Subject: A string-driven robotic hand for our online course

Hello,

We are a start-up preparing a first online course in beginner's robotics. We need a plastic robotic hand whose fingers are pulled by strings. Each learner gets one, holds it up at a desk at home and runs it from our lessons. We expect 30 a year, and the first group starts soon, so we cannot wait for long tooling.

It should look like an adult left hand, 170 to 210 mm from heel to longest fingertip, with five digits that bend and open again by themselves. For the first lessons the index and middle fingers close under power. They should swing at least 100 degrees at their roots, in under a second, and hold a crumpled paper ball of 10 g. Later, learners add motors for other fingers, so leave places for as many as the board can drive. They must be able to see the strings at work, and to change a motor with hand tools.

What the learner holds up may weigh 50 g at most. With its fingers open it must lie in a mailing box of 300 x 250 x 50 mm; leads can be coiled beside it.

Our lessons use an 8-bit controller board, 68.6 x 53.4 mm, fed with 5 V by USB. It has three servo headers, each with three pins at 2.54 mm, and a screw terminal for a separate motor supply. Please include the board. The motor supply should use household cells, with a switch that cuts the motor power.

A hand should last a course, which we put at 2,000 closings, indoors and dry.

We would like the whole set, with board and cells, to cost us no more than 60 euros in parts and work.

Kind regards,
Course lead

## Design

**What thirty hands at 60 euros allow**

The load is small: a 10 g ball weighs 0.1 N. What sizes this hand is the effort to start a flat finger moving, and the pull when a learner's code stalls the motor. The price and the volume narrow the construction first. Even a 3,000 euro mould adds 100 euros to each of 30 hands. Printed fingers on pins need no tool, but five digits with nine joints mean ten bodies and nine pins to fit.

I choose 3 mm twin-wall polypropylene sheet, cut on a router. It is stiff along its flutes, its skin can serve as a hinge, and its flutes are ready-made string guides. The palm and all five digits become one blank, 189 mm from heel to ring fingertip, with the flutes along the fingers. A forearm panel of 216 x 85 mm carries the motor. The heel overlaps it by 17 mm, so the whole is 257 mm tall.

The 50 g limit keeps the controller and battery off the hand. They weigh 28 g and 144 g, and lie on the table.

**A hinge that stops when flat**

Each crease is slit from the back through the rear skin and the ribs. The palm skin remains, thinned over most of the crease to 0.2 mm at a knuckle and 0.25 mm at a tip crease. The knuckle is the softer, so an empty finger swings in nearly straight and its tip curls once it meets the ball. An index knuckle folded 130 degrees over a 1 mm slit strains its web by about 0.1 x 2.27 / 1 = 23%. Polypropylene takes that by yielding on the first fold, so each crease is bent once by hand before assembly.

A routed slit is 1 mm wide. Alone, it would let a finger fall back about 20 degrees before its faces met. Over two flutes of each crease I therefore spare the back skin and only part it with a 60 degree point, which leaves a 0.05 mm gap. These edges butt after 0.05 / 2.6 rad, about 1 degree. The price is that they are small: I estimate that 1.5 N backward on a fingertip crushes them. Ordinary handling exceeds that, so this stays open: more flutes of each crease must keep their back skin before release, and a test must show that this is enough, since few are free. At most creases the palm skin opposite them also keeps its 0.32 mm, which raises the strain there to about 0.16 x 2.27 / 1 = 36% at the index knuckle.

The index finger's root line slants across the palm. A fold on that line would swing the finger into its neighbour. The slit is therefore square to the flutes, which keeps 5 mm between the fingers, and the slanted line is only a shallow score.

A rubber band along the back opens each digit. It is threaded through two 2 mm eyes at each end and knotted.

**Strings in the flutes**

The pads and palm strips are offcuts of the same sheet, 11 mm wide, with three closed flutes. The string runs in the middle one, which is 3.18 x 2.36 mm inside, ample for 1 mm braided polyethylene line. Each finger has two pads and the thumb has one; they are 13 mm long, except for one of 16 mm on the ring finger's tip. Three strips of 50 or 55 mm lie on the palm, and a cross strip gathers the strings above the heel. All sit on the palm side, where the learner sees the strings pass from guide to guide.

A string so close to the hinge has little leverage on a flat finger: 0.32 mm of skin, 0.5 mm of half string and 0.1 mm of half web make 0.9 mm. The band pulls about 1 N at 3.65 mm. The string therefore needs 3.65 / 0.9 = 4 N before friction and hinge stiffness, and I allow 5 to 7 N, still to be tested. As the finger folds, the string stands off the crease and the pull drops.

**One servo, two fingers**

One servo per finger would give separate control, but it doubles the motor cost. One 9 g micro servo can close both fingers. It gives 0.05 N m steadily and 0.15 N m stalled. A drum of 4.6 mm radius would draw 14.5 mm of string in half a turn with an even pull, but it is an extra piece to make. A bought 40 mm double horn does the job, so I tie the index string at 13 mm and the middle one at 9.5 mm.

The strings meet the level arm at a slant, so their levers start at about 10 and 7 mm. At 7 N in each string, both starting together could ask for 7 x 10 + 7 x 7 = 119 N mm, which leaves little in hand below the 150 N mm at stall. The index string alone asks for about 70 N mm. I therefore tie the index string with 1 mm of slack and the middle one with 3 mm, so that the fingers start in turn. The start still exceeds the steady rating, but only briefly.

Half a turn draws an estimated 14.5 mm and 13 mm. The knuckles need about 12 and 9 mm to reach 130 and 120 degrees. The rest covers the slack and some curl at the tips.

The worst pull comes at the closed end, where the strings lie on the horn's hub at a 4 mm lever. A stall there puts 0.15 / 0.004 = 38 N into them.

**Holding it together**

Common glue peels off polypropylene, so guides and heel are ultrasonically spot-welded. A 2.5 mm tip enters by a 3 mm hole in the back skin and joins the two skins that touch, which leaves the palm smooth. A steel comb in the flutes beyond serves as the anvil.

The heel has five spots, 14 mm apart. The 38 N pull passes about 34 mm to the side of their middle. The outer spot takes 38 x 34 x 28 / 1,960 = 18 N from the turning and 8 N directly, 26 N in all. I expect a spot to hold about 60 N, but none has been tested. Beside a folded knuckle the string also pulls the guides away from the sheet, and that peel on their spots has still to be worked out.

The servo sits in a window 23 mm long, which locates its 22.8 mm case end to end. Its ears lie on the panel's back. Screws biting only into thin skin would hold poorly, so each M1.6 screw runs into a steel nut that is slid from the window into a flute. The ribs keep the nut from turning, if the screw is tightened lightly.

Two more windows follow at a spacing of 66.5 mm, so that 40 mm horns cannot touch.

**Supply and leads**

Four AA NiMH cells in a bought box with a switch give 4.8 V to the controller's terminal; the servo draws 0.7 A stalled. Each servo header carries a fuse adapter. The servo's three-core lead leaves behind the panel and plugs into the first one. The board's logic runs from USB.

**Order of work**

Pads and palm strips are welded first, and the comb is drawn out toward the heel. Only then is the cross strip welded, since it would bar the comb's way. Heel, bands, nuts and servo follow. The servo is driven to its open position before the horn goes on, and the strings are knotted last. To change a servo, the learner unplugs its lead, takes off the horn and undoes two screws from behind.

**Check against the brief**

- Hand length 170 to 210 mm: met, 189 mm.
- Box 300 x 250 x 50 mm: met, 257 x 216 mm, and 33 mm from servo case to horn knots.
- Held mass 50 g: met as delivered, 0.038 m² x 770 g/m² + 9.5 = 39 g, with 11 g to spare for cords, screws and a longer lead. Missed once the learner has added two more servos, at about 39 + 2 x 9.5 = 58 g. Before release, all sheet pieces must therefore be cut from twin-wall of at most 450 g/m²: 0.038 m² x 450 + 3 x 9.5 = 46 g, which leaves 4 g for cords, screws and three longer leads. They may need more than that, so a hand with three servos has to be weighed, and lightened further if it is over. The sheet's skins are thinner, so webs, scores, stops, welds and the strings' starting pull have to be worked out and tested anew.
- Five digits that bend and open: to be tested. Each has its creases and its band, but a weak band may be slow over the last few degrees.
- Root swing 100 degrees: 120 and 130 degrees by the string estimate, to be tested.
- Closing under a second: 180 / 500 = 0.36 s unloaded, to be tested under load.
- 10 g ball: to be tested. I estimate a press of about 1 N, but the pads are bare sheet and a smooth ball may slip.
- 2,000 closings: to be tested, on webs, knots and welds.
- Places for three motors in all: met as windows. The learner must drill the ear holes at the two spare ones, and a string hole in the thumb or little finger before driving it.
- Visible strings: met, they run bare between the guides.
- Hand-tool service: met, with three screws and a plug.
- Motor switch: met, it breaks the servo's only supply.
- Controller connection: met at the plug, three ways at 2.54 mm. Holding the hand up at a desk is missed as drawn, since the lead keeps the servo within about 130 mm of the board. A longer lead must be added, and weighed with the hand.
- No long tooling: no mould is needed, but delivery times for the welding tip, comb and jig have to be obtained.
- 60 euros: not costed; the whole set, with its work, must be priced before release. Routed sheet, guides from offcuts, a single servo and a bought horn serve it.

Some weaknesses remain. One string passes both creases of a finger, so single joint angles cannot be commanded. Nothing senses a stall, so the learner's code must limit the angle to suit the object. Where the code fails, 4.8 x 0.7 = 3.4 W heats a 9 g servo close to the learner's fingers, so the adapter on each header puts a resettable fuse in the way of the red core. It is a three-way socket strip and a pin strip, soldered tail to tail, with the fuse between the middle tails and a shrink sleeve over them. It stays on the board when a servo is changed, if the learner holds it down while unplugging. The fuse's rating has to be found by test, to pass the start and trip on a lasting stall, and it will cost the servo a little voltage. A tripped fuse gets hot itself, so the same test must show that the sleeve is safe to touch. Alkaline cells would raise the stall forces by about a quarter. The model does not yet have the lighter sheet of at most 450 g/m².

design.py (build123d, millimetres) builds the pieces and their assembly, and ends with product, the parts list, where each made piece names the folder of its shop programs. Its other words: bodies: what moves as one, the first standing still; joins: how the copies of a body hold; joints: a tree, each at 0 in the pose drawn; couples: gears, screws, belts and cables; cables: drawn only; order: each copy with the way it comes from, and how far; show: about six seconds of the product at work; stands: false if it is held, hung or bolted down; comes_out: pulls right out; beside: lies by the product; in_place: wound, tied or threaded where it sits; limbs: a latch, tab or flap that bends as part of its piece; yearly: how many are made in a year; spec: the ratings, loads, sizes and flows of such a product; drives: what moves each axis; tools: tool points with their payload.

FILE: design.py
"""Animatronic left hand, cut in one blank from twin-wall polypropylene whose own skin is the hinge of every joint.
One micro servo curls the index and middle fingers by two strings tied to its horn; rubber bands on the back open all five digits.
Two more servo windows and the guides of the other digits stand ready. A bought controller and battery box lie on the table."""
import math

from build123d import *


# Twin-wall sheet. Flat pieces have their palm face on z = 0; outlines are (across, up) or (across, up, corner radius).
SHEET = 3
WALL = 0.32
PITCH = 3.5  # from rib to rib
FLUTE_W = PITCH - WALL

# Forearm panel
PANEL_W = 216
PANEL_H = 85
PANEL_R = 1.5  # corners of panel and windows
SERVO_L, SERVO_W = 22.8, 12.2  # case of a 9 g micro servo
WINDOW_W, WINDOW_H = 18, SERVO_L + 0.2  # the window's ends locate the servo
WINDOW_PITCH, PANEL_RIB = 19 * PITCH, PITCH / 2  # each window is centred on a flute
WINDOW_UP = PANEL_H / 2
WINDOWS = [(k * WINDOW_PITCH, WINDOW_UP) for k in (-1, 0, 1)]
SCORE_W, SCORE_DEPTH = 1, 0.15
FAR_FOLD = (35, 39)  # the wings lie flat: their folds are only scored, and are no joints
NEAR_FOLD = -54  # scored from the back
MARKS = [x + side * (WINDOW_W - SCORE_W) / 2 for (x, _), side in zip(WINDOWS, (-1, -1, 1))]  # setting-out lines above the windows

# The hand: palm and five digits in one outline, with the flutes along the fingers
HEEL, HAND_RIB = (0, 68), 0
HAND = [
    (-51, 84, 40), (-24, HEEL[1], 35), (*HEEL, 60), (33, 74, 11), (35, 89, 12), (40, 99, 15), (39, 135, 200), (39, 167, 40),  # heel and far edge
    (44, 189, 40), (43, 212, 60), (39, 228, 2), (27, 228, 1.5), (27, 175, 3.5),  # little finger
    (19, 175, 3.5), (20, 215, 150), (17, 247, 20), (14, 257, 1.5), (-6, 257, 1.5), (-2, 212, 150), (-3, 186, 2),  # ring finger
    (-8, 186, 2), (-7, 218, 5), (-11, 226, 10), (-12, 240, 20), (-15, 252, 2), (-26, 252, 2), (-26, 241, 30), (-29, 218, 40), (-26, 191, 30), (-27, 180, 2),  # middle finger
    (-32, 180, 2), (-33, 198, 4), (-39, 204, 6), (-39, 222, 4), (-47, 238, 20), (-59, 256, 2), (-61, 241, 20), (-59, 224, 30), (-63, 204, 4), (-51, 182, 12),  # index finger
    (-51, 134, 4), (-59, 134, 4), (-66, 143, 12), (-68, 158, 20), (-73, 171, 8), (-87, 175, 15), (-97, 171, 8), (-100, 163, 10), (-86, 131, 60),  # thumb
    (-69, 97, 40),  # ball of the thumb
]

# A crease under each guide pad, from its thumb-side end to its far end: two in a finger, one in the thumb
DIGITS = ("thumb", "index", "middle", "ring", "little")
CREASES = {
    "thumb knuckle": ((-86, 131), (-64, 141)),
    "index knuckle": ((-51, 181), (-32, 181)), "index tip crease": ((-60, 222), (-39, 222)),
    "middle knuckle": ((-27, 187), (-7.5, 187)), "middle tip crease": ((-29, 218), (-7, 218)),
    "ring knuckle": ((-3, 189), (20, 189)), "ring tip crease": ((-3, 224), (19, 224)),
    "little knuckle": ((27, 178), (42, 178)), "little tip crease": ((27, 207), (43, 207)),
}
# A crease is slit from the back through skin and ribs, and the palm skin is its hinge.
SLIT_W, SLIT_OVERRUN = 1, 1
# Over two flutes, clear of the band, the slit spares the back skin and a point only parts it. These edges butt, and stop the digit flat
STOP_FLUTES = {
    "thumb knuckle": (-82, -68), "index knuckle": (-47, -40), "index tip crease": (-54, -44), "middle knuckle": (-23, -16), "middle tip crease": (-23, -12),
    "ring knuckle": (2, 16), "ring tip crease": (2, 16), "little knuckle": (30, 37), "little tip crease": (30, 40),
}
STOP_GAP, POINT_ANGLE = 0.05, 60
POINT_DEPTH = WALL + STOP_GAP / 2 / math.tan(math.radians(POINT_ANGLE / 2))
# The skin is thinned to a web. A knuckle's is the softer: a finger swings in straight, and its tip curls once it has met the work
KNUCKLE_WEB, TIP_WEB = 0.2, 0.25
SCORED = ("thumb knuckle", "middle tip crease")  # thinned by a score on the palm side; the others by their slit
# The slanted line at the index finger's root is a score. Its slit is square to the flutes, so that the finger clears the middle one by 5 mm
ROOT_LINE, ROOT_LINE_DEPTH = ((-51, 172), (-29, 180.5)), 0.1
# Degrees that each crease folds, until a guide lands on the next guide or on the sheet
CURL = {"thumb knuckle": 165, "index knuckle": 145, "index tip crease": 145, "middle knuckle": 125, "middle tip crease": 150,
        "ring knuckle": 140, "ring tip crease": 140, "little knuckle": 140, "little tip crease": 140}
CLOSED = {"index": 130, "middle": 120}  # the knuckles at the end of the servo's stroke, with nothing in the hand

# String guides, three flutes wide: the string runs in the middle one. Places are (across, up, lean).
GUIDE_W = 11
PAD_L, LONG_PAD_L = 13, 16
STRIP_L, SHORT_STRIP_L = 55, 50
PADS = {
    "thumb tip": (-85, 161, 24), "index base": (-50, 198, 10), "index tip": (-54, 234, 4), "middle base": (-17, 199, 4),
    "middle tip": (-23, 232, 6), "ring base": (7, 204, 4), "little base": (33, 189, 1), "little tip": (34, 218, 3),
}
LONG_PAD = (6, 236, 4)  # on the ring finger's tip
STRIPS = {"index": (-35, 147, 11), "middle": (-14, 153, 1), "ring": (5, 154, 4)}
CROSS_STRIP = [(-5, -7), (65, -4), (64, 11), (-6, 4)]  # about the middle of the index string's flute
CROSS_AT = (-33, 98, 0)
CROSS_FLUTE = {"index": 0, "middle": 3}

# Guides and heel are spot-welded from behind, where a home build has hot glue, which peels off polypropylene
# The ultrasonic tip, 2.5 mm across, goes in by a hole in the back skin and welds two skins. The palm side stays smooth.
# Its anvil is a steel comb with a blade in each flute beyond, so that a spot on a rib is backed on both sides.
WELD_HOLE_D = 3
PAD_WELDS = [(0, side * PAD_L / 4) for side in (-1, 1)]
STRIP_WELDS = [(0, k * STRIP_L / 3) for k in (-1, 0, 1)]
CROSS_WELDS = [(k * 5 * PITCH, k) for k in range(4)]
HEEL_WELDS = [(k * 4 * PITCH, 78) for k in range(-2, 3)]  # they take the strings' pull when the servo stalls

# Each end of a return band is threaded in and out of a flute by two eyes in the back skin, and knotted.
# Places are the inner eyes, on the palm and on the tip
EYE_D, EYE_PITCH = 2, 6
BAND_ENDS = {
    "thumb": ((-68, 124), (-89, 154)), "index": ((-33, 168), (-51, 228)), "middle": ((-12, 176), (-16, 228)),
    "ring": ((12, 176), (9, 234)), "little": ((33, 168), (37, 213)),
}
STRING_HOLES = {"index": (-54, 243), "middle": (-23, 241), "ring": (2, 247)}  # through the tip above its pad; the string is knotted behind
STRING_D = 1  # braided polyethylene fishing line, which slides easily and hardly stretches
BAND_D = 1.5
KNOT_W, KNOT_H, KNOT_L = 4.4, 3, 2.4  # a stopper knot

# 9 g micro servo, put in from behind with its long end up
SERVO_UP, SERVO_DOWN = 6.8, 15.9  # case above and below the ears' underside
SERVO_AXIS = 6.1  # from the short end
SERVO_MID = SERVO_AXIS - SERVO_L / 2
SERVO_SEAMS = (3.6, -10.2)
EARS_L, EAR_T, EAR_PITCH, EAR_HOLE, EAR_SLOT = 32.3, 2.5, 27.8, 2, 1
CASE_SCREW_D, CASE_SCREW_INSET, CASE_SCREW_SINK = 2, 1.8, 0.6  # four sunk screws in the bottom cover
COLLAR_D, COLLAR_H, GEAR_COVER_D = 11.6, 4, 5.6
SPLINE_D, SPLINE_H, SPLINE_TEETH, SPLINE_DEPTH = 4.8, 3, 21, 0.24  # 21-tooth micro servo spline, M2 screw
SPLINE_TOP = SERVO_UP + COLLAR_H + SPLINE_H
WIRE_D, LEAD_Z = 1.1, 4 - SERVO_DOWN
SERVO_TURN = 180
HORN_REACH, HORN_T, HORN_TIP_D, HORN_HUB_D, HORN_CAP = 20, 1.5, 4, 7, 1.2
HORN_HOLES, HORN_HOLE_D = (6, 9.5, 13, 16.5), 1.3
KNOT_RADIUS = {"index": HORN_HOLES[2], "middle": HORN_HOLES[1]}  # the index string lies outside the middle one all the way, and they never cross
HORN_TOP = SPLINE_TOP + HORN_CAP
SHAFT = (WINDOWS[0][0], WINDOW_UP + SERVO_MID)
EAR_SCREWS = [(SHAFT[0], WINDOW_UP + side * EAR_PITCH / 2) for side in (-1, 1)]
M2, M2_PITCH, M2_CLEAR, HEAD_D, HEAD_H = 2, 0.4, 2.2, 4, 1.6  # ISO 7045 M2
HORN_SCREW_L = 6
# Each ear is screwed to a nut that is slid from the window into a flute of the panel; the ribs keep it from turning
EAR_SCREW_D, EAR_SCREW_PITCH, EAR_SCREW_L, EAR_SCREW_CLEAR, EAR_HEAD_D, EAR_HEAD_H = 1.6, 0.35, 5, 1.8, 3.2, 1.3  # ISO 7045 M1.6
EAR_NUT_AF, EAR_NUT_H = 3.2, 1.3  # ISO 4032 M1.6

# Controller of the Arduino Uno pattern, on the table behind the hand
BOARD_AT, BOARD_L, BOARD_W, BOARD_T = (-98, 38), 68.6, 53.4, 1.6
BOARD_PARTS = [((2, 38), 16, 12, 11), ((5, 8), 14, 9, 11), ((46, 26), 35, 8, 4), ((41, 51), 48, 2.5, 8.5), ((46, 2.5), 38, 2.5, 8.5)]  # USB, jack, chip, two sockets
HEADERS = [(24 + 6 * k, 12) for k in range(3)]  # one for each window's servo
PINS, PIN_PITCH, PIN, PIN_H, HEADER_H = 3, 2.54, 0.64, 6, 2.5
PLUG_H, PLUG_CHAMFER, CONTACT = 14, 0.6, 0.6  # JR servo plug; its contacts pinch the pins
ADAPTER_W, ADAPTER_H = 4, 16  # on each header: a socket strip, a resettable fuse for the red core and a pin strip, in a shrink sleeve
TERMINAL_AT, TERMINAL_L, TERMINAL_PITCH, TERMINAL_H, TERMINAL_HOLE, TERMINAL_WIRE_UP = (64, 14), 8, 5, 10, 2.5, 3  # the servos' own supply

# Battery box for four AA cells, with a sliding lid and a switch
BOX_AT, BOX_L, BOX_W, BOX_H, BOX_END, BOX_SIDE = (16, 160), 68, 64, 18.5, 1.6, 2.2
LID_L, LID_T, LID_PLAY = 56, 1.8, 0.1
SWITCH_AT, SWITCH_W, SWITCH_L, SWITCH_H, SWITCH_TRAVEL, SWITCH_PLAY = 28, 3.4, 4.8, 3.4, 3, 0.1
SUPPLY_D, SUPPLY_UP, SUPPLY_LEADS = 1.4, 4, {"red": 27, "black": 25}  # where the leads leave the box's end
CELLS, CELL_D, CELL_L, CELL_CAP_D, CELL_CAP_H, CELL_PITCH = 4, 14.3, 50.3, 5.1, 1.2, 14.8  # IEC R6


def middle(a, b):
    return (a[0] + b[0]) / 2, (a[1] + b[1]) / 2


def slant(a, b):
    return math.degrees(math.atan2(b[1] - a[1], b[0] - a[0]))


def about(corners, origin):
    return [(x - origin[0], y - origin[1], *radius) for x, y, *radius in corners]


def rectangle(w, h, r=0):
    return [(-w / 2, -h / 2, r), (w / 2, -h / 2, r), (w / 2, h / 2, r), (-w / 2, h / 2, r)]


def on_flute(place, rib=HAND_RIB):
    """The nearest place on the middle of a flute."""
    return rib + (math.floor((place[0] - rib) / PITCH) + 0.5) * PITCH, place[1]


def web(crease):
    return KNUCKLE_WEB if crease.endswith("knuckle") else TIP_WEB


def score_depth(crease):
    return WALL - web(crease) if crease in SCORED else 0


def knife_line(ends, depth):
    """A slit or score about the heel, run out at both ends: its start, its end and its depth."""
    a, b = (Vector(end) for end in about(ends, HEEL))
    overrun = (b - a).normalized() * SLIT_OVERRUN
    return tuple(a - overrun)[:2], tuple(b + overrun)[:2], depth


def slit_lengths(crease):
    """A crease's slit in three lengths, which end on the ribs beside its two stops."""
    (x0, y0), (x1, y1), depth = knife_line(CREASES[crease], SHEET - web(crease) - score_depth(crease))
    ribs = [on_flute((x, 0))[0] - HEEL[0] + side * PITCH / 2 for x in STOP_FLUTES[crease] for side in (-1, 1)]
    ends = [(x, y0 + (y1 - y0) * (x - x0) / (x1 - x0)) for x in (x0, *ribs, x1)]
    return [(start, end, depth) for start, end in zip(ends[::2], ends[1::2])]


def eyes(digit, end):
    """The inner and the outer eye of a band, on the palm (end 0) or on the tip (end 1)."""
    x, y = on_flute(BAND_ENDS[digit][end])
    return (x, y), (x, y + (EYE_PITCH if end else -EYE_PITCH))


def welds_under(guide, spots):
    across, up, lean = guide
    return [on_flute(tuple((Location((across, up), lean) * Pos(*spot)).position)) for spot in spots]


# Cuts and holes in the hand, about the heel, and in the panel
HAND_SLITS = [length for crease in CREASES for length in slit_lengths(crease)]
HAND_PARTINGS = [knife_line(ends, POINT_DEPTH) for ends in CREASES.values()]
HAND_SCORES = [*[knife_line(CREASES[crease], score_depth(crease)) for crease in SCORED], knife_line(ROOT_LINE, ROOT_LINE_DEPTH)]
HAND_EYES = about([eye for digit in DIGITS for end in (0, 1) for eye in eyes(digit, end)], HEEL)
HAND_STRING_HOLES = about(map(on_flute, STRING_HOLES.values()), HEEL)
HAND_WELD_HOLES = about([spot for guides, spots in (([*PADS.values(), LONG_PAD], PAD_WELDS), (STRIPS.values(), STRIP_WELDS), ([CROSS_AT], CROSS_WELDS))
                         for guide in guides for spot in welds_under(guide, spots)], HEEL)
PANEL_WELD_HOLES = [on_flute(spot, PANEL_RIB) for spot in HEEL_WELDS]
BACK_SKIN = Plane.XY.offset(-SHEET)


def twin_wall(corners, rib):
    """A blank of the sheet, its flutes along y, with a rib at x = rib."""
    with BuildPart() as blank:
        with BuildSketch() as outline:
            Polygon(*[c[:2] for c in corners], align=None)
            for x, y, radius in (c for c in corners if len(c) > 2 and c[2]):
                fillet(outline.vertices().sort_by_distance((x, y, 0))[0], radius)
        extrude(amount=-SHEET)
        box = blank.part.bounding_box()
        flutes = range(math.floor((box.min.X - rib) / PITCH), math.ceil((box.max.X - rib) / PITCH))
        with Locations(*[(rib + (k + 0.5) * PITCH, box.center().Y, -SHEET / 2) for k in flutes]):
            Box(FLUTE_W, box.size.Y + 2, SHEET - 2 * WALL, mode=Mode.SUBTRACT)
    return blank.part


def groove(start, end, depth):
    """The room of a slit or score, standing on z = 0."""
    with BuildPart() as room:
        with BuildSketch():
            with Locations(middle(start, end)):
                SlotCenterToCenter(math.dist(start, end), SLIT_W, slant(start, end))
        extrude(amount=depth)
    return room.part


def parting(start, end, depth):
    """The room of a point's cut, standing on z = 0."""
    half, along = depth * math.tan(math.radians(POINT_ANGLE / 2)), Vector(end) - Vector(start)
    with BuildPart() as room:
        with BuildSketch(Plane(start, x_dir=(0, 0, 1), z_dir=along)):
            Polygon((0, -half), (depth, 0), (0, half), align=None)
        extrude(amount=along.length)
    return room.part


def guide(length):
    return twin_wall(rectangle(GUIDE_W, length), PITCH / 2)


def make_hand():
    slits = [BACK_SKIN * groove(*slit) for slit in HAND_SLITS]
    partings = [BACK_SKIN * parting(*line) for line in HAND_PARTINGS]
    scores = [Pos(0, 0, -depth) * groove(start, end, depth) for start, end, depth in HAND_SCORES]
    with BuildPart() as hand:
        add(twin_wall(about(HAND, HEEL), HAND_RIB))
        for places, diameter, depth in ((HAND_WELD_HOLES, WELD_HOLE_D, SHEET / 2), (HAND_EYES, EYE_D, SHEET / 2), (HAND_STRING_HOLES, EYE_D, SHEET)):
            with BuildSketch(BACK_SKIN):
                with Locations(*places):
                    Circle(diameter / 2)
            extrude(amount=depth, mode=Mode.SUBTRACT)
        add(slits + scores, mode=Mode.SUBTRACT)
        add(partings, mode=Mode.SUBTRACT)
    return hand.part


def make_forearm_panel():
    with BuildPart() as panel:
        add(twin_wall(about(rectangle(PANEL_W, PANEL_H, PANEL_R), (0, -PANEL_H / 2)), PANEL_RIB))
        with BuildSketch():
            with Locations(*WINDOWS):
                RectangleRounded(WINDOW_W, WINDOW_H, PANEL_R)
        extrude(amount=-SHEET, mode=Mode.SUBTRACT)
        with BuildSketch():
            with Locations(*[(x, 0) for x in FAR_FOLD], *[(x, WINDOW_UP) for x in MARKS]):
                Rectangle(SCORE_W, PANEL_H, align=(Align.CENTER, Align.MIN))
        extrude(amount=-SCORE_DEPTH, mode=Mode.SUBTRACT)
        with BuildSketch(BACK_SKIN):
            with Locations((NEAR_FOLD, PANEL_H / 2)):
                Rectangle(SCORE_W, PANEL_H)
        extrude(amount=SCORE_DEPTH, mode=Mode.SUBTRACT)
        for places, diameter, depth in ((PANEL_WELD_HOLES, WELD_HOLE_D, SHEET / 2), (EAR_SCREWS, EAR_SCREW_CLEAR, SHEET)):
            with BuildSketch(BACK_SKIN):
                with Locations(*places):
                    Circle(diameter / 2)
            extrude(amount=depth, mode=Mode.SUBTRACT)
    return panel.part


def make_guide_pad():
    return guide(PAD_L)


def make_long_guide_pad():
    return guide(LONG_PAD_L)


def make_palm_strip():
    return guide(STRIP_L)


def make_short_palm_strip():
    return guide(SHORT_STRIP_L)


def make_cross_strip():
    return twin_wall(CROSS_STRIP, PITCH / 2)


def spline():
    """The outline of the servo's spline and of the horn's socket."""
    with BuildSketch() as teeth:
        with PolarLocations(SPLINE_D / 2, SPLINE_TEETH) as tips:
            crests = [place.position for place in tips.local_locations]
        roots = [(p * (1 - 2 * SPLINE_DEPTH / SPLINE_D)).rotate(Axis.Z, 180 / SPLINE_TEETH) for p in crests]
        Polygon(*[p for pair in zip(crests, roots) for p in pair], align=None)
    return teeth.sketch


def make_servo_case():
    with BuildPart() as case:
        with BuildSketch(Plane.XY.offset(-SERVO_DOWN)):
            with Locations((SERVO_MID, 0)):
                RectangleRounded(SERVO_L, SERVO_W, 0.6)
        extrude(amount=SERVO_DOWN + SERVO_UP)
        for z in SERVO_SEAMS:  # between top cover, body and bottom cover
            with BuildSketch(Plane.XY.offset(z)):
                with Locations((SERVO_MID, 0)):
                    Rectangle(SERVO_L + 1, SERVO_W + 1)
                    Rectangle(SERVO_L - 0.5, SERVO_W - 0.5, mode=Mode.SUBTRACT)
            extrude(amount=0.25, mode=Mode.SUBTRACT)
        with BuildSketch():
            with Locations((SERVO_MID, 0)):
                RectangleRounded(EARS_L, SERVO_W, 1)
                with GridLocations(EAR_PITCH, 0, 2, 1):
                    Circle(EAR_HOLE / 2, mode=Mode.SUBTRACT)
                with GridLocations(EARS_L, 0, 2, 1):
                    Rectangle(EARS_L - EAR_PITCH, EAR_SLOT, mode=Mode.SUBTRACT)
        extrude(amount=EAR_T)
        with BuildSketch(Plane.XY.offset(-SERVO_DOWN)):
            with Locations((SERVO_MID, 0)), GridLocations(SERVO_L - 2 * CASE_SCREW_INSET, SERVO_W - 2 * CASE_SCREW_INSET, 2, 2):
                Circle(CASE_SCREW_D / 2 + 0.2)
                Circle(CASE_SCREW_D / 2, mode=Mode.SUBTRACT)
                Rectangle(1.2, 0.3)
                Rectangle(0.3, 1.2)
        extrude(amount=CASE_SCREW_SINK, mode=Mode.SUBTRACT)
        with BuildSketch(Plane.XY.offset(SERVO_UP)):
            Circle(COLLAR_D / 2)
            with Locations((-COLLAR_D / 2 - 0.8, 0)):
                Circle(GEAR_COVER_D / 2)
        extrude(amount=COLLAR_H)
        with Locations((0, 0, SERVO_UP + COLLAR_H)):
            Hole(SPLINE_D / 2 + 0.05, COLLAR_H)  # the output's bush
        with Locations((SERVO_AXIS, 0, LEAD_Z)):
            Box(3, 3 * WIRE_D + 0.6, WIRE_D + 0.6, mode=Mode.SUBTRACT)  # the lead comes out here
    return case.part


def make_servo_output():
    teeth = spline()
    with BuildPart() as output:
        with Locations((0, 0, SERVO_UP + COLLAR_H / 2)):
            Cylinder(SPLINE_D / 2, COLLAR_H)
        with BuildSketch(Plane.XY.offset(SERVO_UP + COLLAR_H)):
            add(teeth)
        extrude(amount=SPLINE_H)
        with Locations((0, 0, SPLINE_TOP)):
            Hole(M2 / 2, HORN_SCREW_L)
    return output.part


def make_servo_horn():
    teeth, socket, tip = spline(), SPLINE_H - 0.3, HORN_REACH - HORN_TIP_D / 2
    with BuildPart() as horn:
        with BuildSketch(Plane.XY.offset(HORN_TOP)):
            Circle(HORN_HUB_D / 2)
        extrude(amount=-HORN_CAP - socket)
        with BuildSketch(Plane.XY.offset(HORN_TOP)):
            waist = HORN_HUB_D / 2 - 0.2
            Polygon((waist, 0), (HORN_TIP_D / 2, tip), (-HORN_TIP_D / 2, tip), (-waist, 0), (-HORN_TIP_D / 2, -tip), (HORN_TIP_D / 2, -tip), align=None)
            with GridLocations(0, 2 * tip, 1, 2):
                Circle(HORN_TIP_D / 2)
            with Locations(*[(0, side * r) for r in HORN_HOLES for side in (1, -1)]):
                Circle(HORN_HOLE_D / 2, mode=Mode.SUBTRACT)
        extrude(amount=-HORN_T)
        with BuildSketch(Plane.XY.offset(SPLINE_TOP)):
            add(teeth)
        extrude(amount=-socket, mode=Mode.SUBTRACT)
        with Locations((0, 0, HORN_TOP)):
            Hole(M2_CLEAR / 2)
    return horn.part


def pan_screw(d, length, point, head_d, head_h):
    with BuildPart() as screw:
        Cylinder(head_d / 2, head_h, align=(Align.CENTER, Align.CENTER, Align.MIN))
        fillet(screw.edges().sort_by(Axis.Z)[-1], head_h / 2)
        Cylinder(d / 2, length - point, align=(Align.CENTER, Align.CENTER, Align.MAX))
        with Locations((0, 0, -length)):
            Cone(d / 2 - point / 2, d / 2, point, align=(Align.CENTER, Align.CENTER, Align.MIN))
        with BuildSketch(Plane.XY.offset(head_h)):
            Rectangle(d, d / 4)
            Rectangle(d / 4, d)
        extrude(amount=-0.45 * d, mode=Mode.SUBTRACT)
    return screw.part


def make_horn_screw():
    return pan_screw(M2, HORN_SCREW_L, M2_PITCH, HEAD_D, HEAD_H)


def make_ear_screw():
    return pan_screw(EAR_SCREW_D, EAR_SCREW_L, EAR_SCREW_PITCH, EAR_HEAD_D, EAR_HEAD_H)


def make_ear_nut():
    with BuildPart() as nut:
        with BuildSketch():
            RegularPolygon(EAR_NUT_AF / 2, 6, major_radius=False)
            Circle(EAR_SCREW_D / 2, mode=Mode.SUBTRACT)
        extrude(amount=EAR_NUT_H)
    return nut.part


def knot(cord):
    """A stopper knot on a cord that runs along y."""
    with BuildPart() as turns:
        with BuildSketch(Plane.XZ):
            Ellipse(KNOT_W / 2, KNOT_H / 2)
        extrude(amount=KNOT_L / 2, both=True)
        fillet(turns.edges().filter_by(GeomType.ELLIPSE), 0.6)
        with BuildSketch(Plane.XZ):
            Circle(cord / 2)
        extrude(amount=KNOT_L, both=True, mode=Mode.SUBTRACT)
    return turns.part


def make_string_knot():
    return knot(STRING_D)


def make_band_knot():
    return knot(BAND_D)


def make_controller():
    with BuildPart() as board:
        with BuildSketch():
            RectangleRounded(BOARD_L, BOARD_W, 1, align=Align.MIN)
        extrude(amount=BOARD_T)
        parts = [*BOARD_PARTS, (TERMINAL_AT, TERMINAL_L, 2 * TERMINAL_PITCH, TERMINAL_H), *[(place, PIN_PITCH, PINS * PIN_PITCH, HEADER_H) for place in HEADERS]]
        for place, length, width, height in parts:
            with Locations((*place, BOARD_T + height / 2)):
                Box(length, width, height)
        with BuildSketch(Plane.XY.offset(BOARD_T + HEADER_H)):
            with Locations(*HEADERS), GridLocations(0, PIN_PITCH, 1, PINS):
                Rectangle(PIN, PIN)
        extrude(amount=PIN_H)
        with BuildSketch(Plane.YZ.offset(TERMINAL_AT[0])):
            with Locations((TERMINAL_AT[1], BOARD_T + TERMINAL_WIRE_UP)), GridLocations(TERMINAL_PITCH, 0, 2, 1):
                Circle(TERMINAL_HOLE / 2)
        extrude(amount=TERMINAL_L, mode=Mode.SUBTRACT)
    return board.part


def make_servo_plug():
    with BuildPart() as plug:
        with BuildSketch():
            Rectangle(PIN_PITCH, PINS * PIN_PITCH)
            chamfer(vertices().group_by(Axis.X)[0], PLUG_CHAMFER)
            with GridLocations(0, PIN_PITCH, 1, PINS):
                Rectangle(CONTACT, CONTACT, mode=Mode.SUBTRACT)
        extrude(amount=PLUG_H)
        with Locations((0, 0, PLUG_H)), GridLocations(0, PIN_PITCH, 1, PINS):
            Hole(WIRE_D / 2 + 0.2, 4)
    return plug.part


def make_fuse_adapter():
    with BuildPart() as adapter:
        with BuildSketch():
            Rectangle(ADAPTER_W, PINS * PIN_PITCH)
        extrude(amount=ADAPTER_H)
        with BuildSketch():
            with GridLocations(0, PIN_PITCH, 1, PINS):
                Rectangle(CONTACT, CONTACT)
        extrude(amount=PIN_H + 1, mode=Mode.SUBTRACT)
        with BuildSketch(Plane.XY.offset(ADAPTER_H)):
            with GridLocations(0, PIN_PITCH, 1, PINS):
                Rectangle(PIN, PIN)
        extrude(amount=PIN_H)
    return adapter.part


def dovetail(play):
    """The battery box's lid, and its track."""
    half = BOX_W / 2 - play
    with BuildPart() as tail:
        with BuildSketch(Plane((-BOX_L / 2, 0, BOX_H), x_dir=(0, 1, 0), z_dir=(1, 0, 0))):
            Polygon((half - 1, -LID_T), (half - 2, 0), (2 - half, 0), (1 - half, -LID_T), align=None)
        extrude(amount=LID_L - play)
    return tail.part


def make_battery_box():
    track = dovetail(0)
    with BuildPart() as case:
        with BuildSketch():
            RectangleRounded(BOX_L, BOX_W, 1.5)
        extrude(amount=BOX_H)
        with BuildSketch(Plane.XY.offset(BOX_END)):
            Rectangle(BOX_L - 2 * BOX_END, BOX_W - 2 * BOX_SIDE)
        extrude(amount=BOX_H - BOX_END - LID_T, mode=Mode.SUBTRACT)
        add(track, mode=Mode.SUBTRACT)
        with Locations((SWITCH_AT, 0, BOX_H)):
            Box(SWITCH_W + 2 * SWITCH_PLAY, SWITCH_L + SWITCH_TRAVEL + 2 * SWITCH_PLAY, 2 * SWITCH_H, mode=Mode.SUBTRACT)
        with BuildSketch(Plane.YZ):
            with Locations(*[(y, SUPPLY_UP) for y in SUPPLY_LEADS.values()]):
                Circle(SUPPLY_D / 2 + 0.1)
        extrude(amount=BOX_L, mode=Mode.SUBTRACT)
    return case.part


def make_battery_lid():
    return dovetail(LID_PLAY)


def make_battery_switch():
    with BuildPart() as slider:
        with Locations((SWITCH_AT, -SWITCH_TRAVEL / 2, BOX_H)):
            Box(SWITCH_W, SWITCH_L, SWITCH_H)
    return slider.part


def make_cell():
    with BuildPart() as cell:
        Cylinder(CELL_D / 2, CELL_L - CELL_CAP_H, align=(Align.CENTER, Align.CENTER, Align.MIN))
        fillet(cell.edges().filter_by(GeomType.CIRCLE), 0.5)
        Cylinder(CELL_CAP_D / 2, CELL_L, align=(Align.CENTER, Align.CENTER, Align.MIN))
    return cell.part


# Layers, by how far their front face stands before the panel's
PANEL_FACE, HAND_FACE, GUIDE_FACE = 0, SHEET, 2 * SHEET


def at(across, up, lean=0, before=0):
    """A place on the upright hand, its z toward the viewer."""
    return Plane.XZ.location * Location((across, up, before), (0, 0, lean))


def knot_place(across, up):
    """A knot on the back of the hand, its cord square to the sheet."""
    return at(across, up, 0, PANEL_FACE - KNOT_L / 2) * Rot(90, 0, 0)


def crease_place(crease):
    """The middle of a crease, on the palm side of its web."""
    return at(*middle(*CREASES[crease]), slant(*CREASES[crease]), HAND_FACE - score_depth(crease))


def in_flute(place, along, flute=0):
    """A place of a string in a guide's flute."""
    return place * Pos(flute * PITCH, along, -SHEET / 2)


STRUNG = list(CROSS_FLUTE)
UNSTRUNG_FINGERS = ("ring", "little")
PAD_PLACES = {segment: at(*place, GUIDE_FACE) for segment, place in PADS.items()}
STRIP_PLACES = {digit: at(*place, GUIDE_FACE) for digit, place in STRIPS.items()}
CROSS_PLACE = at(*CROSS_AT, GUIDE_FACE)
SERVO_PLACE = at(*SHAFT, -90, -SHEET - EAR_T)
KNOT_PLACES = {digit: SERVO_PLACE * Pos(0, -radius, HORN_TOP) for digit, radius in KNOT_RADIUS.items()}
BOARD_PLACE = Pos(*BOARD_AT)
ADAPTER_PLACES = [BOARD_PLACE * Pos(*header, BOARD_T + HEADER_H) for header in HEADERS]
PLUG_PLACE = ADAPTER_PLACES[0] * Pos(0, 0, ADAPTER_H)
BOX_PLACE = Pos(*BOX_AT) * Rot(0, 0, -90)
CELL_PLACES = [BOX_PLACE * Pos((LID_L + BOX_END - BOX_L) / 2, (k - (CELLS - 1) / 2) * CELL_PITCH, BOX_END + CELL_D / 2) * Rot(0, 90 * (-1) ** k, 0) * Pos(0, 0, -CELL_L / 2)
               for k in range(CELLS)]


def copies(piece, count, first=1):
    return [f"{piece}-{k}" for k in range(first, first + count)]


def way(body, place, toward=(0, -1, 0)):
    """A cable's point at a place, and its direction in that place's axes."""
    return [body, list(place.position), list((place * Pos(*toward)).position - place.position)]


def taut(body, start, end, share):
    """A cable's point on the straight between two others."""
    a, b = Vector(start[1]), Vector(end[1])
    return [body, list(a + (b - a) * share), list((b - a).normalized())]


def loose(body, points, end):
    """A cable's free run through (across, up, before) points toward a last one."""
    spots = [at(x, up, 0, before).position for x, up, before in (*points, end)]
    return [[body, list(p), list((spots[min(k + 1, len(points))] - spots[max(k - 1, 0)]).normalized())] for k, p in enumerate(spots)]


# Free runs as (across, up, before): the strings from the cross strip to the horn, and the cut ends of strings and bands
STRING_RUNS = {"index": [(-35, 87, 4.7), (-43, 77, 5.2), (-52, 66, 5.8), (-63, 56, 6.4), (-73, 48, 7), (-78, 42, 7.2)],
               "middle": [(-25, 88, 4.7), (-35, 76, 5.2), (-44, 66, 5.8), (-54, 55, 6.4), (-62, 50, 7), (-70, 45, 7), (-74, 41, 7)]}
# Each tail is wound once round the outer end of the horn's arm before it hangs free
STRING_TAILS = {"index": [(-81, 35, 12), (-82, 34, 9), (-82, 37, 7.3), (-82, 40, 9), (-83, 37, 10.3), (-84, 33, 10), (-88, 27, 10), (-90, 20, 10)],
                "middle": [(-79, 40, 13), (-83, 41, 11), (-84, 40, 8), (-84, 37, 7.3), (-85, 34, 9), (-86, 37, 10.3), (-93, 38, 10), (-104, 35, 10), (-108, 27, 9), (-107, 20, 9)]}
STRING_ENDS = {"index": [(-57, 242, -4), (-62, 238, -3), (-65, 233, -2), (-66, 228, -2), (-66, 223, -2)], "middle": [(-25, 238, -4), (-28, 228, -3), (-29, 222, -3)]}
TIP_TAILS = {"index": [(-47, 238, -4), (-42, 236, -4), (-40, 229, -4), (-42, 222, -4)], "middle": [(-13, 236, -4), (-8, 233, -3), (-8, 225, -3), (-11, 219, -3)],
             "little": [(42, 217, -3), (46, 211, -2), (44, 204, -2), (39, 200, -2)]}
ROOT_TAILS = {"index": [(-40, 159, -4), (-51, 161, -3), (-52, 166, -2), (-51, 171, -2)], "little": [(37, 160, -4), (41, 158, -2), (43, 153, -2), (43, 148, -2)]}
# Leads as (x, y, z): the servo's down from its case and round a loop of slack, the battery's in a bow over the table
LEAD_RUN = [(-67, 18, 20), (-69, 23, 6), (-76, 30, 2), (-88, 31, 10), (-92, 36, 26), (-92, 39, 42), (-85, 45, 54)]
SUPPLY_RUN = [(41, 114, 3), (33, 92, 1), (16, 68, 1), (-4, 55, 1), (-16, 52, 3)]


def cut_end(body, points, inward=False):
    """A cord's free end, from its knot outward or back to it."""
    run = loose(body, points[:-1], points[-1])
    return [[body, place, [-v for v in heading]] for _, place, heading in run[::-1]] if inward else run


def tip_body(digit):
    """What a cord beyond the knuckle is drawn on."""
    return f"{digit} tip" if digit in STRUNG else "palm"


def string(digit):
    """From the knot behind the tip, through the guides, behind the horn's arm and out through its hole."""
    tip, strip_l = tip_body(digit), SHORT_STRIP_L if digit == "index" else STRIP_L
    points = cut_end(tip, STRING_ENDS[digit], inward=True)
    points += [way(tip, at(*on_flute(STRING_HOLES[digit]), 0, before), (0, 0, 1)) for before in (PANEL_FACE - KNOT_L, HAND_FACE)]
    points += [way(tip, in_flute(PAD_PLACES[f"{digit} {part}"], along)) for part in ("tip", "base") for along in (PAD_L / 2, -PAD_L / 2)]
    points += [way("palm", in_flute(STRIP_PLACES[digit], along)) for along in (strip_l / 2, -strip_l / 2)]
    across = [way("palm", in_flute(CROSS_PLACE, along, CROSS_FLUTE[digit])) for along in (CROSS_STRIP[3][1], CROSS_STRIP[0][1])]
    points += [taut("palm", points[-1], across[0], share) for share in (0.2, 0.8)] + across
    points += loose("palm", STRING_RUNS[digit], (KNOT_PLACES[digit].position.X, SHAFT[1], GUIDE_FACE))
    points += [way("horn", KNOT_PLACES[digit] * Pos(0, 0, z), (0, 0, 1)) for z in (-HORN_T, KNOT_L)]
    return {"d": STRING_D, "finish": "white plastic", "through": points + cut_end("horn", STRING_TAILS[digit])}


def stitch(body, lower, upper):
    """A band's way in at the lower eye, along the flute, and out at the upper one."""
    return [way(body, at(*lower), (0, 0, 1)), way(body, at(*middle(lower, upper), 0, SHEET / 2), (0, 1, 0)), way(body, at(*upper), (0, 0, -1))]


def band(digit):
    """From the knot on the palm, over the back of the creases, to the knot on the tip."""
    (root, root_knot), (tip, tip_knot), last = eyes(digit, 0), eyes(digit, 1), tip_body(digit)
    a, b = (at(*eye, 0, PANEL_FACE - BAND_D / 2).position for eye in (root, tip))
    heading, knuckle = (b - a).normalized(), crease_place(f"{digit} knuckle")
    up = Vector(way("palm", knuckle, (0, 1, 0))[2])
    over = a + heading * (knuckle.position - a).dot(up) / heading.dot(up)
    points = cut_end("palm", ROOT_TAILS[digit], inward=True) if digit in ROOT_TAILS else []
    points += [way("palm", at(*root_knot, 0, PANEL_FACE - KNOT_L), (0, 0, 1)), *stitch("palm", root_knot, root)]
    points += [[body, list(place), list(heading)] for body, place in (("palm", a + heading * EYE_D), ("palm", over - heading), (last, over + heading), (last, b - heading * EYE_D))]
    points += [*stitch(last, tip, tip_knot), way(last, at(*tip_knot, 0, PANEL_FACE - KNOT_L), (0, 0, -1))]
    return {"d": BAND_D, "finish": "red rubber", "through": points + (cut_end(last, TIP_TAILS[digit]) if digit in TIP_TAILS else [])}


def wire(d, colour, start, run, end):
    """A wire from its first point, through free places, to its last points."""
    spots = [Vector(start[1]), *map(Vector, run), Vector(end[0][1])]
    free = [["palm", list(p), list((after - before).normalized())] for before, p, after in zip(spots, spots[1:], spots[2:])]
    return {"d": d, "finish": f"{colour} plastic", "through": [start, *free, *end]}


def servo_lead(core, colour):
    """One core of the servo's lead, from the case to its contact in the plug."""
    outlet = SERVO_PLACE * Pos(SERVO_AXIS - 1.5, core * WIRE_D, LEAD_Z)
    contact = [way("palm", PLUG_PLACE * Pos(0, core * PIN_PITCH, PLUG_H + z), (0, 0, -1)) for z in (8, -4)]
    return wire(WIRE_D, colour, way("palm", outlet, (1, 0, 0)), [(x + core * WIRE_D, y + core * WIRE_D, z) for x, y, z in LEAD_RUN], contact)


def supply_lead(side, colour):
    """One lead of the battery box, to its clamp in the controller's terminal."""
    clamp = BOARD_PLACE * Pos(TERMINAL_AT[0], TERMINAL_AT[1] + side * TERMINAL_PITCH / 2, BOARD_T + TERMINAL_WIRE_UP)
    outlet = BOX_PLACE * Pos(BOX_L / 2 - BOX_END, SUPPLY_LEADS[colour], SUPPLY_UP)
    return wire(SUPPLY_D, colour, way("palm", outlet, (1, 0, 0)), [(x - side, y + side, z) for x, y, z in SUPPLY_RUN],
                [way("palm", clamp * Pos(x, 0, 0), (-1, 0, 0)) for x in (TERMINAL_L, 0)])


PAD_OF = dict(zip(PADS, copies("Guide pad", len(PADS)))) | {"ring tip": "Long guide pad-1"}
PALM_STRIPS = ["Short palm strip-1", *copies("Palm strip", 2)]
PALM_GUIDES = [*PALM_STRIPS, "Cross strip-1"]
BAND_KNOTS, HORN_KNOTS, TIP_KNOTS = copies("Band knot", 2 * len(DIGITS)), copies("String knot", 2), copies("String knot", 2, 3)
BAND_KNOT_OF = dict(zip(DIGITS, BAND_KNOTS[len(DIGITS):]))
ADAPTERS = copies("Fuse adapter", len(HEADERS))
BATTERY = ["Battery box-1", "Battery lid-1", "Battery switch-1", *copies("Cell", CELLS)]
# Left, right and top of the room that each digit takes
LANES = {"thumb": (-102, -60, 176), "index": (-66, -30, 260), "middle": (-29.5, -6.5, 260), "ring": (-6.4, 22, 260), "little": (24, 46, 260)}


def hinge(crease):
    place = crease_place(crease)
    return {"name": crease, "at": list(place.position), "axis": way("palm", place, (1, 0, 0))[2], "range": [0, CURL[crease]]}


def limb(crease, *carried):
    """What lies of a digit beyond one of its creases."""
    left, right, top = LANES[crease.split()[0]]
    low, high = about([(left, middle(*CREASES[crease])[1]), (right, top)], HEEL)
    return {**hinge(crease), "of": "Hand-1", "box": [[*low, -SHEET - 1], [*high, 1]], "with": list(carried)}


FRONT, BACK, RIGHT, ABOVE = [0, -1, 0], [0, 1, 0], [1, 0, 0], [0, 0, 1]
BLUE = "#2f6fb0 plastic"
SERVO = "micro servo 9 g, SG90 type, plastic gears, 4.8 V 0.7 A, 0.15 N m"
BOX = "battery holder with lid and switch 4 x AA, 68 x 64 x 18.5, 6 V"
SHEET_PIECES = ["Forearm panel", "Hand", "Guide pad", "Long guide pad", "Palm strip", "Short palm strip", "Cross strip"]
SERVO_RATED, SERVO_STALL = 0.05, 0.15  # N m

if __name__ == "__main__":
    pad, strip, string_knot, band_knot = make_guide_pad(), make_palm_strip(), make_string_knot(), make_band_knot()
    ear_screw, ear_nut, adapter, cell = make_ear_screw(), make_ear_nut(), make_fuse_adapter(), make_cell()
    assembly = Compound(children=[
        at(0, 0, 0, PANEL_FACE) * make_forearm_panel(),  # Forearm panel-1
        at(*HEEL, 0, HAND_FACE) * make_hand(),  # Hand-1
        *[place * pad for place in PAD_PLACES.values()],  # Guide pad
        at(*LONG_PAD, GUIDE_FACE) * make_long_guide_pad(),  # Long guide pad-1
        STRIP_PLACES["index"] * make_short_palm_strip(),  # Short palm strip-1
        *[STRIP_PLACES[digit] * strip for digit in ("middle", "ring")],  # Palm strip
        CROSS_PLACE * make_cross_strip(),  # Cross strip-1
        *[knot_place(*eyes(digit, end)[1]) * band_knot for end in (0, 1) for digit in DIGITS],  # Band knot
        *[place * Pos(0, 0, KNOT_L / 2) * Rot(90, 0, 0) * string_knot for place in KNOT_PLACES.values()],  # String knot
        *[knot_place(*on_flute(STRING_HOLES[digit])) * string_knot for digit in STRUNG],  # String knot
        SERVO_PLACE * make_servo_case(),  # Servo case-1
        SERVO_PLACE * make_servo_output(),  # Servo output-1
        SERVO_PLACE * make_servo_horn(),  # Servo horn-1
        SERVO_PLACE * Pos(0, 0, HORN_TOP) * make_horn_screw(),  # Horn screw-1
        *[at(*place, 0, -SHEET - EAR_T) * Rot(180, 0, 0) * ear_screw for place in EAR_SCREWS],  # Ear screw
        *[at(*place, 90, WALL - SHEET) * ear_nut for place in EAR_SCREWS],  # Ear nut
        BOARD_PLACE * make_controller(),  # Controller-1
        *[place * adapter for place in ADAPTER_PLACES],  # Fuse adapter
        PLUG_PLACE * make_servo_plug(),  # Servo plug-1
        BOX_PLACE * make_battery_box(),  # Battery box-1
        BOX_PLACE * make_battery_lid(),  # Battery lid-1
        BOX_PLACE * make_battery_switch(),  # Battery switch-1
        *[place * cell for place in CELL_PLACES],  # Cell
    ])

product = {
    "name": "String-driven",
    "yearly": 30,
    "stands": False,  # it is held in the hand
    "beside": ["Controller-1", *ADAPTERS, "Servo plug-1", *BATTERY],
    "pieces": {
        **{name: {"folder": name.lower().replace(" ", "_"), "material": "PP", "finish": BLUE} for name in SHEET_PIECES},
        "Servo case": {"bought": SERVO, "material": "ABS", "finish": "#26235e plastic", "grams": 8.3},
        "Servo output": {"bought": SERVO, "material": "acetal (POM)", "finish": "white plastic", "grams": 0.7,
                         "threads": [{"male": False, "d": M2, "pitch": M2_PITCH, "from": [0, 0, SPLINE_TOP], "to": [0, 0, SPLINE_TOP - HORN_SCREW_L]}]},
        "Servo horn": {"bought": "double-arm horn 40 mm for a 21-tooth micro spline", "material": "acetal (POM)", "finish": "white plastic", "grams": 0.5},
        "Horn screw": {"bought": f"ISO7045 M2x{HORN_SCREW_L}"},
        "Ear screw": {"bought": f"ISO7045 M{EAR_SCREW_D}x{EAR_SCREW_L}"},
        "Ear nut": {"bought": f"ISO4032 M{EAR_SCREW_D}"},
        "Servo plug": {"bought": "servo plug, JR type, 1x3, 2.54 mm pitch, 3 A", "material": "PA6", "finish": "black plastic", "grams": 0.5},
        # The fuse's rating is to be found by test
        "Fuse adapter": {"bought": "socket strip and pin strip 1x3, 2.54 mm pitch, soldered with a resettable fuse between the middle tails", "material": "PA6", "finish": "black plastic", "grams": 1},
        # The knots are tied in the strings and bands themselves, and are not bought apart
        "String knot": {"bought": f"braided polyethylene line {STRING_D} mm, knotted", "material": "HDPE", "finish": "white plastic", "grams": 0.02},
        "Band knot": {"bought": f"rubber band {BAND_D} mm, knotted", "material": "rubber NR", "finish": "red rubber", "grams": 0.02},
        "Controller": {"bought": "8-bit controller board, Uno type, with servo headers and a terminal for the servo supply, 5 V", "material": "FR4", "finish": "#14606e plastic", "grams": 28},
        "Battery box": {"bought": BOX, "material": "ABS", "finish": "black plastic", "grams": 28.6},
        "Battery lid": {"bought": BOX, "material": "ABS", "finish": "black plastic", "grams": 7.4},
        "Battery switch": {"bought": BOX, "material": "ABS", "finish": "grey plastic", "grams": 0.1},
        "Cell": {"bought": "CELL AA", "grams": 27},  # NiMH, 1.2 V
    },
    "bodies": {"palm": [], "horn": ["Servo output-1", "Servo horn-1", "Horn screw-1", *HORN_KNOTS], **{f"{digit} tip": [PAD_OF[f"{digit} tip"]] for digit in STRUNG},
               "lid": ["Battery lid-1"], "slider": ["Battery switch-1"]},
    "joins": [
        # Ultrasonic spot welds, PP to PP, through the holes in the back skin; a jig locates the guides
        ["Hand-1", "Forearm panel-1", "weld"],
        *[[copy, "Hand-1", "weld"] for copy in (*PALM_GUIDES, *PAD_OF.values())],
        *[[copy, "Controller-1", "press"] for copy in ADAPTERS],  # sprung contacts, parted by hand
        ["Servo plug-1", ADAPTERS[0], "press"],  # likewise
    ],
    "joints": [
        {"name": "servo", "type": "hinge", "on": "palm", "moves": "horn", "at": list((SERVO_PLACE * Pos(0, 0, SERVO_UP)).position), "axis": FRONT, "range": [0, SERVO_TURN]},
        *[{**hinge(f"{digit} tip crease"), "type": "hinge", "on": f"{digit} knuckle", "moves": f"{digit} tip"} for digit in STRUNG],  # webs of the blank, with no pin
        {"name": "switch", "type": "slide", "on": "palm", "moves": "slider", "at": list((BOX_PLACE * Pos(SWITCH_AT, 0, BOX_H)).position), "axis": RIGHT, "range": [0, SWITCH_TRAVEL]},
        {"name": "battery lid", "type": "slide", "on": "palm", "moves": "lid", "at": list((BOX_PLACE * Pos(0, 0, BOX_H)).position), "axis": BACK, "range": [0, BOX_L], "comes_out": True},
    ],
    "limbs": [
        limb("thumb knuckle", PAD_OF["thumb tip"], BAND_KNOT_OF["thumb"]),
        *[limb(f"{digit} knuckle", PAD_OF[f"{digit} base"], BAND_KNOT_OF[digit], knot) for digit, knot in zip(STRUNG, TIP_KNOTS)],
        *[limb(f"{digit} tip crease", PAD_OF[f"{digit} tip"], BAND_KNOT_OF[digit]) for digit in UNSTRUNG_FINGERS],
        *[limb(f"{digit} knuckle", PAD_OF[f"{digit} base"]) for digit in UNSTRUNG_FINGERS],
    ],
    # The horn's arm cranks the strings downward; past dead centre they lie on its own hub, between arm and collar.
    # Half a turn draws 14.5 mm of the index string and 13 of the middle one. The knuckles take 12 and 9; the rest takes up slack, or curls the tips.
    # A knuckle folds before its tip crease, so the tips stay nearly straight until the fingers meet the work, and then close round it.
    # The index string is tied with 1 mm of slack and the middle one with 3, so that the fingers leave their stops one after the other.
    # At the steady 0.05 N m the two fingers press a paper ball on the palm with about 1 N.
    "couples": [{"follows": f"{digit} knuckle", "drive": "servo", "ratio": CLOSED[digit] / SERVO_TURN, "cable": True} for digit in STRUNG],
    "drives": [{"joint": "servo", "by": ["Servo case-1", "Servo output-1"], "rated": SERVO_RATED, "peak": SERVO_STALL, "speed": 500}],
    "tools": [{"on": PAD_OF[f"{digit} tip"], "at": list(PAD_PLACES[f"{digit} tip"].position), "payload_kg": 0.01} for digit in STRUNG],
    # Servo rail: 4.8 V from four NiMH cells, 0.7 A at stall, by the box's switch and its red and black leads to the controller's terminal.
    # The switch is the stop: it cuts the servo, and the bands open the hand as far as the gears let them.
    # Servo: its driver and potentiometer are inside it; pulses and supply by the orange, red and brown lead from the first header, through its fuse adapter. Two headers are spare.
    # Logic rail: 5 V, 50 mA, by USB from the user's computer, which sends the angle. That lead, and the box's contact springs, are left out
    "cables": [*map(string, STRUNG), *map(band, DIGITS), *[servo_lead(k - 1, colour) for k, colour in enumerate(("orange", "red", "brown"))],
               supply_lead(-1, "red"), supply_lead(1, "black")],
    "order": [
        {"put": ["Hand-1"]},
        {"put": [*PAD_OF.values(), *PALM_STRIPS], "from": FRONT, "travel": 10},
        {"put": ["Cross strip-1"], "from": FRONT, "travel": 10},  # once the welding comb has left the palm strips toward the heel
        {"put": ["Forearm panel-1"], "from": BACK, "travel": 10},
        {"put": BAND_KNOTS, "in_place": "tied"},
        *[{"put": [nut], "path": [[0, 0, WINDOW_UP - up], [0, 10, 0]]} for nut, (_, up) in zip(copies("Ear nut", 2), EAR_SCREWS)],
        {"put": ["Servo case-1", "Servo output-1"], "from": BACK, "travel": 20},
        {"put": copies("Ear screw", 2), "from": BACK, "travel": 10},
        {"put": ["Controller-1"], "from": ABOVE, "travel": 30},
        {"put": ADAPTERS, "from": ABOVE, "travel": 20},
        {"put": ["Servo plug-1"], "from": ABOVE, "travel": 20},
        {"put": ["Battery box-1", "Battery switch-1"], "from": ABOVE, "travel": 30},
        {"put": copies("Cell", CELLS), "from": ABOVE, "travel": 20},
        {"put": ["Battery lid-1"], "from": BACK, "travel": BOX_L},
        {"put": ["Servo horn-1"], "from": FRONT, "travel": 10},
        {"put": ["Horn screw-1"], "from": FRONT, "travel": 10},
        {"put": TIP_KNOTS + HORN_KNOTS, "in_place": "tied"},
    ],
    "show": [
        {"move": {"switch": SWITCH_TRAVEL}, "seconds": 0.4},
        {"move": {"servo": SERVO_TURN}, "seconds": 1.8},
        {"move": {"servo": 0}, "seconds": 1.4},
        {"move": {"servo": 0.75 * SERVO_TURN}, "seconds": 1.3},
        {"move": {"servo": 0}, "seconds": 1.1},
    ],
    "spec": {
        "grams": 37,  # an estimate for the hand with one servo; controller and battery lie beside it
        "volts": 4.8,
        "work": [{"drive": "servo", "by": "motor", "out": "index knuckle", "travel": CLOSED["index"], "newtons": 10, "rated": 1000 * SERVO_RATED}],  # holds a paper ball
    },
}
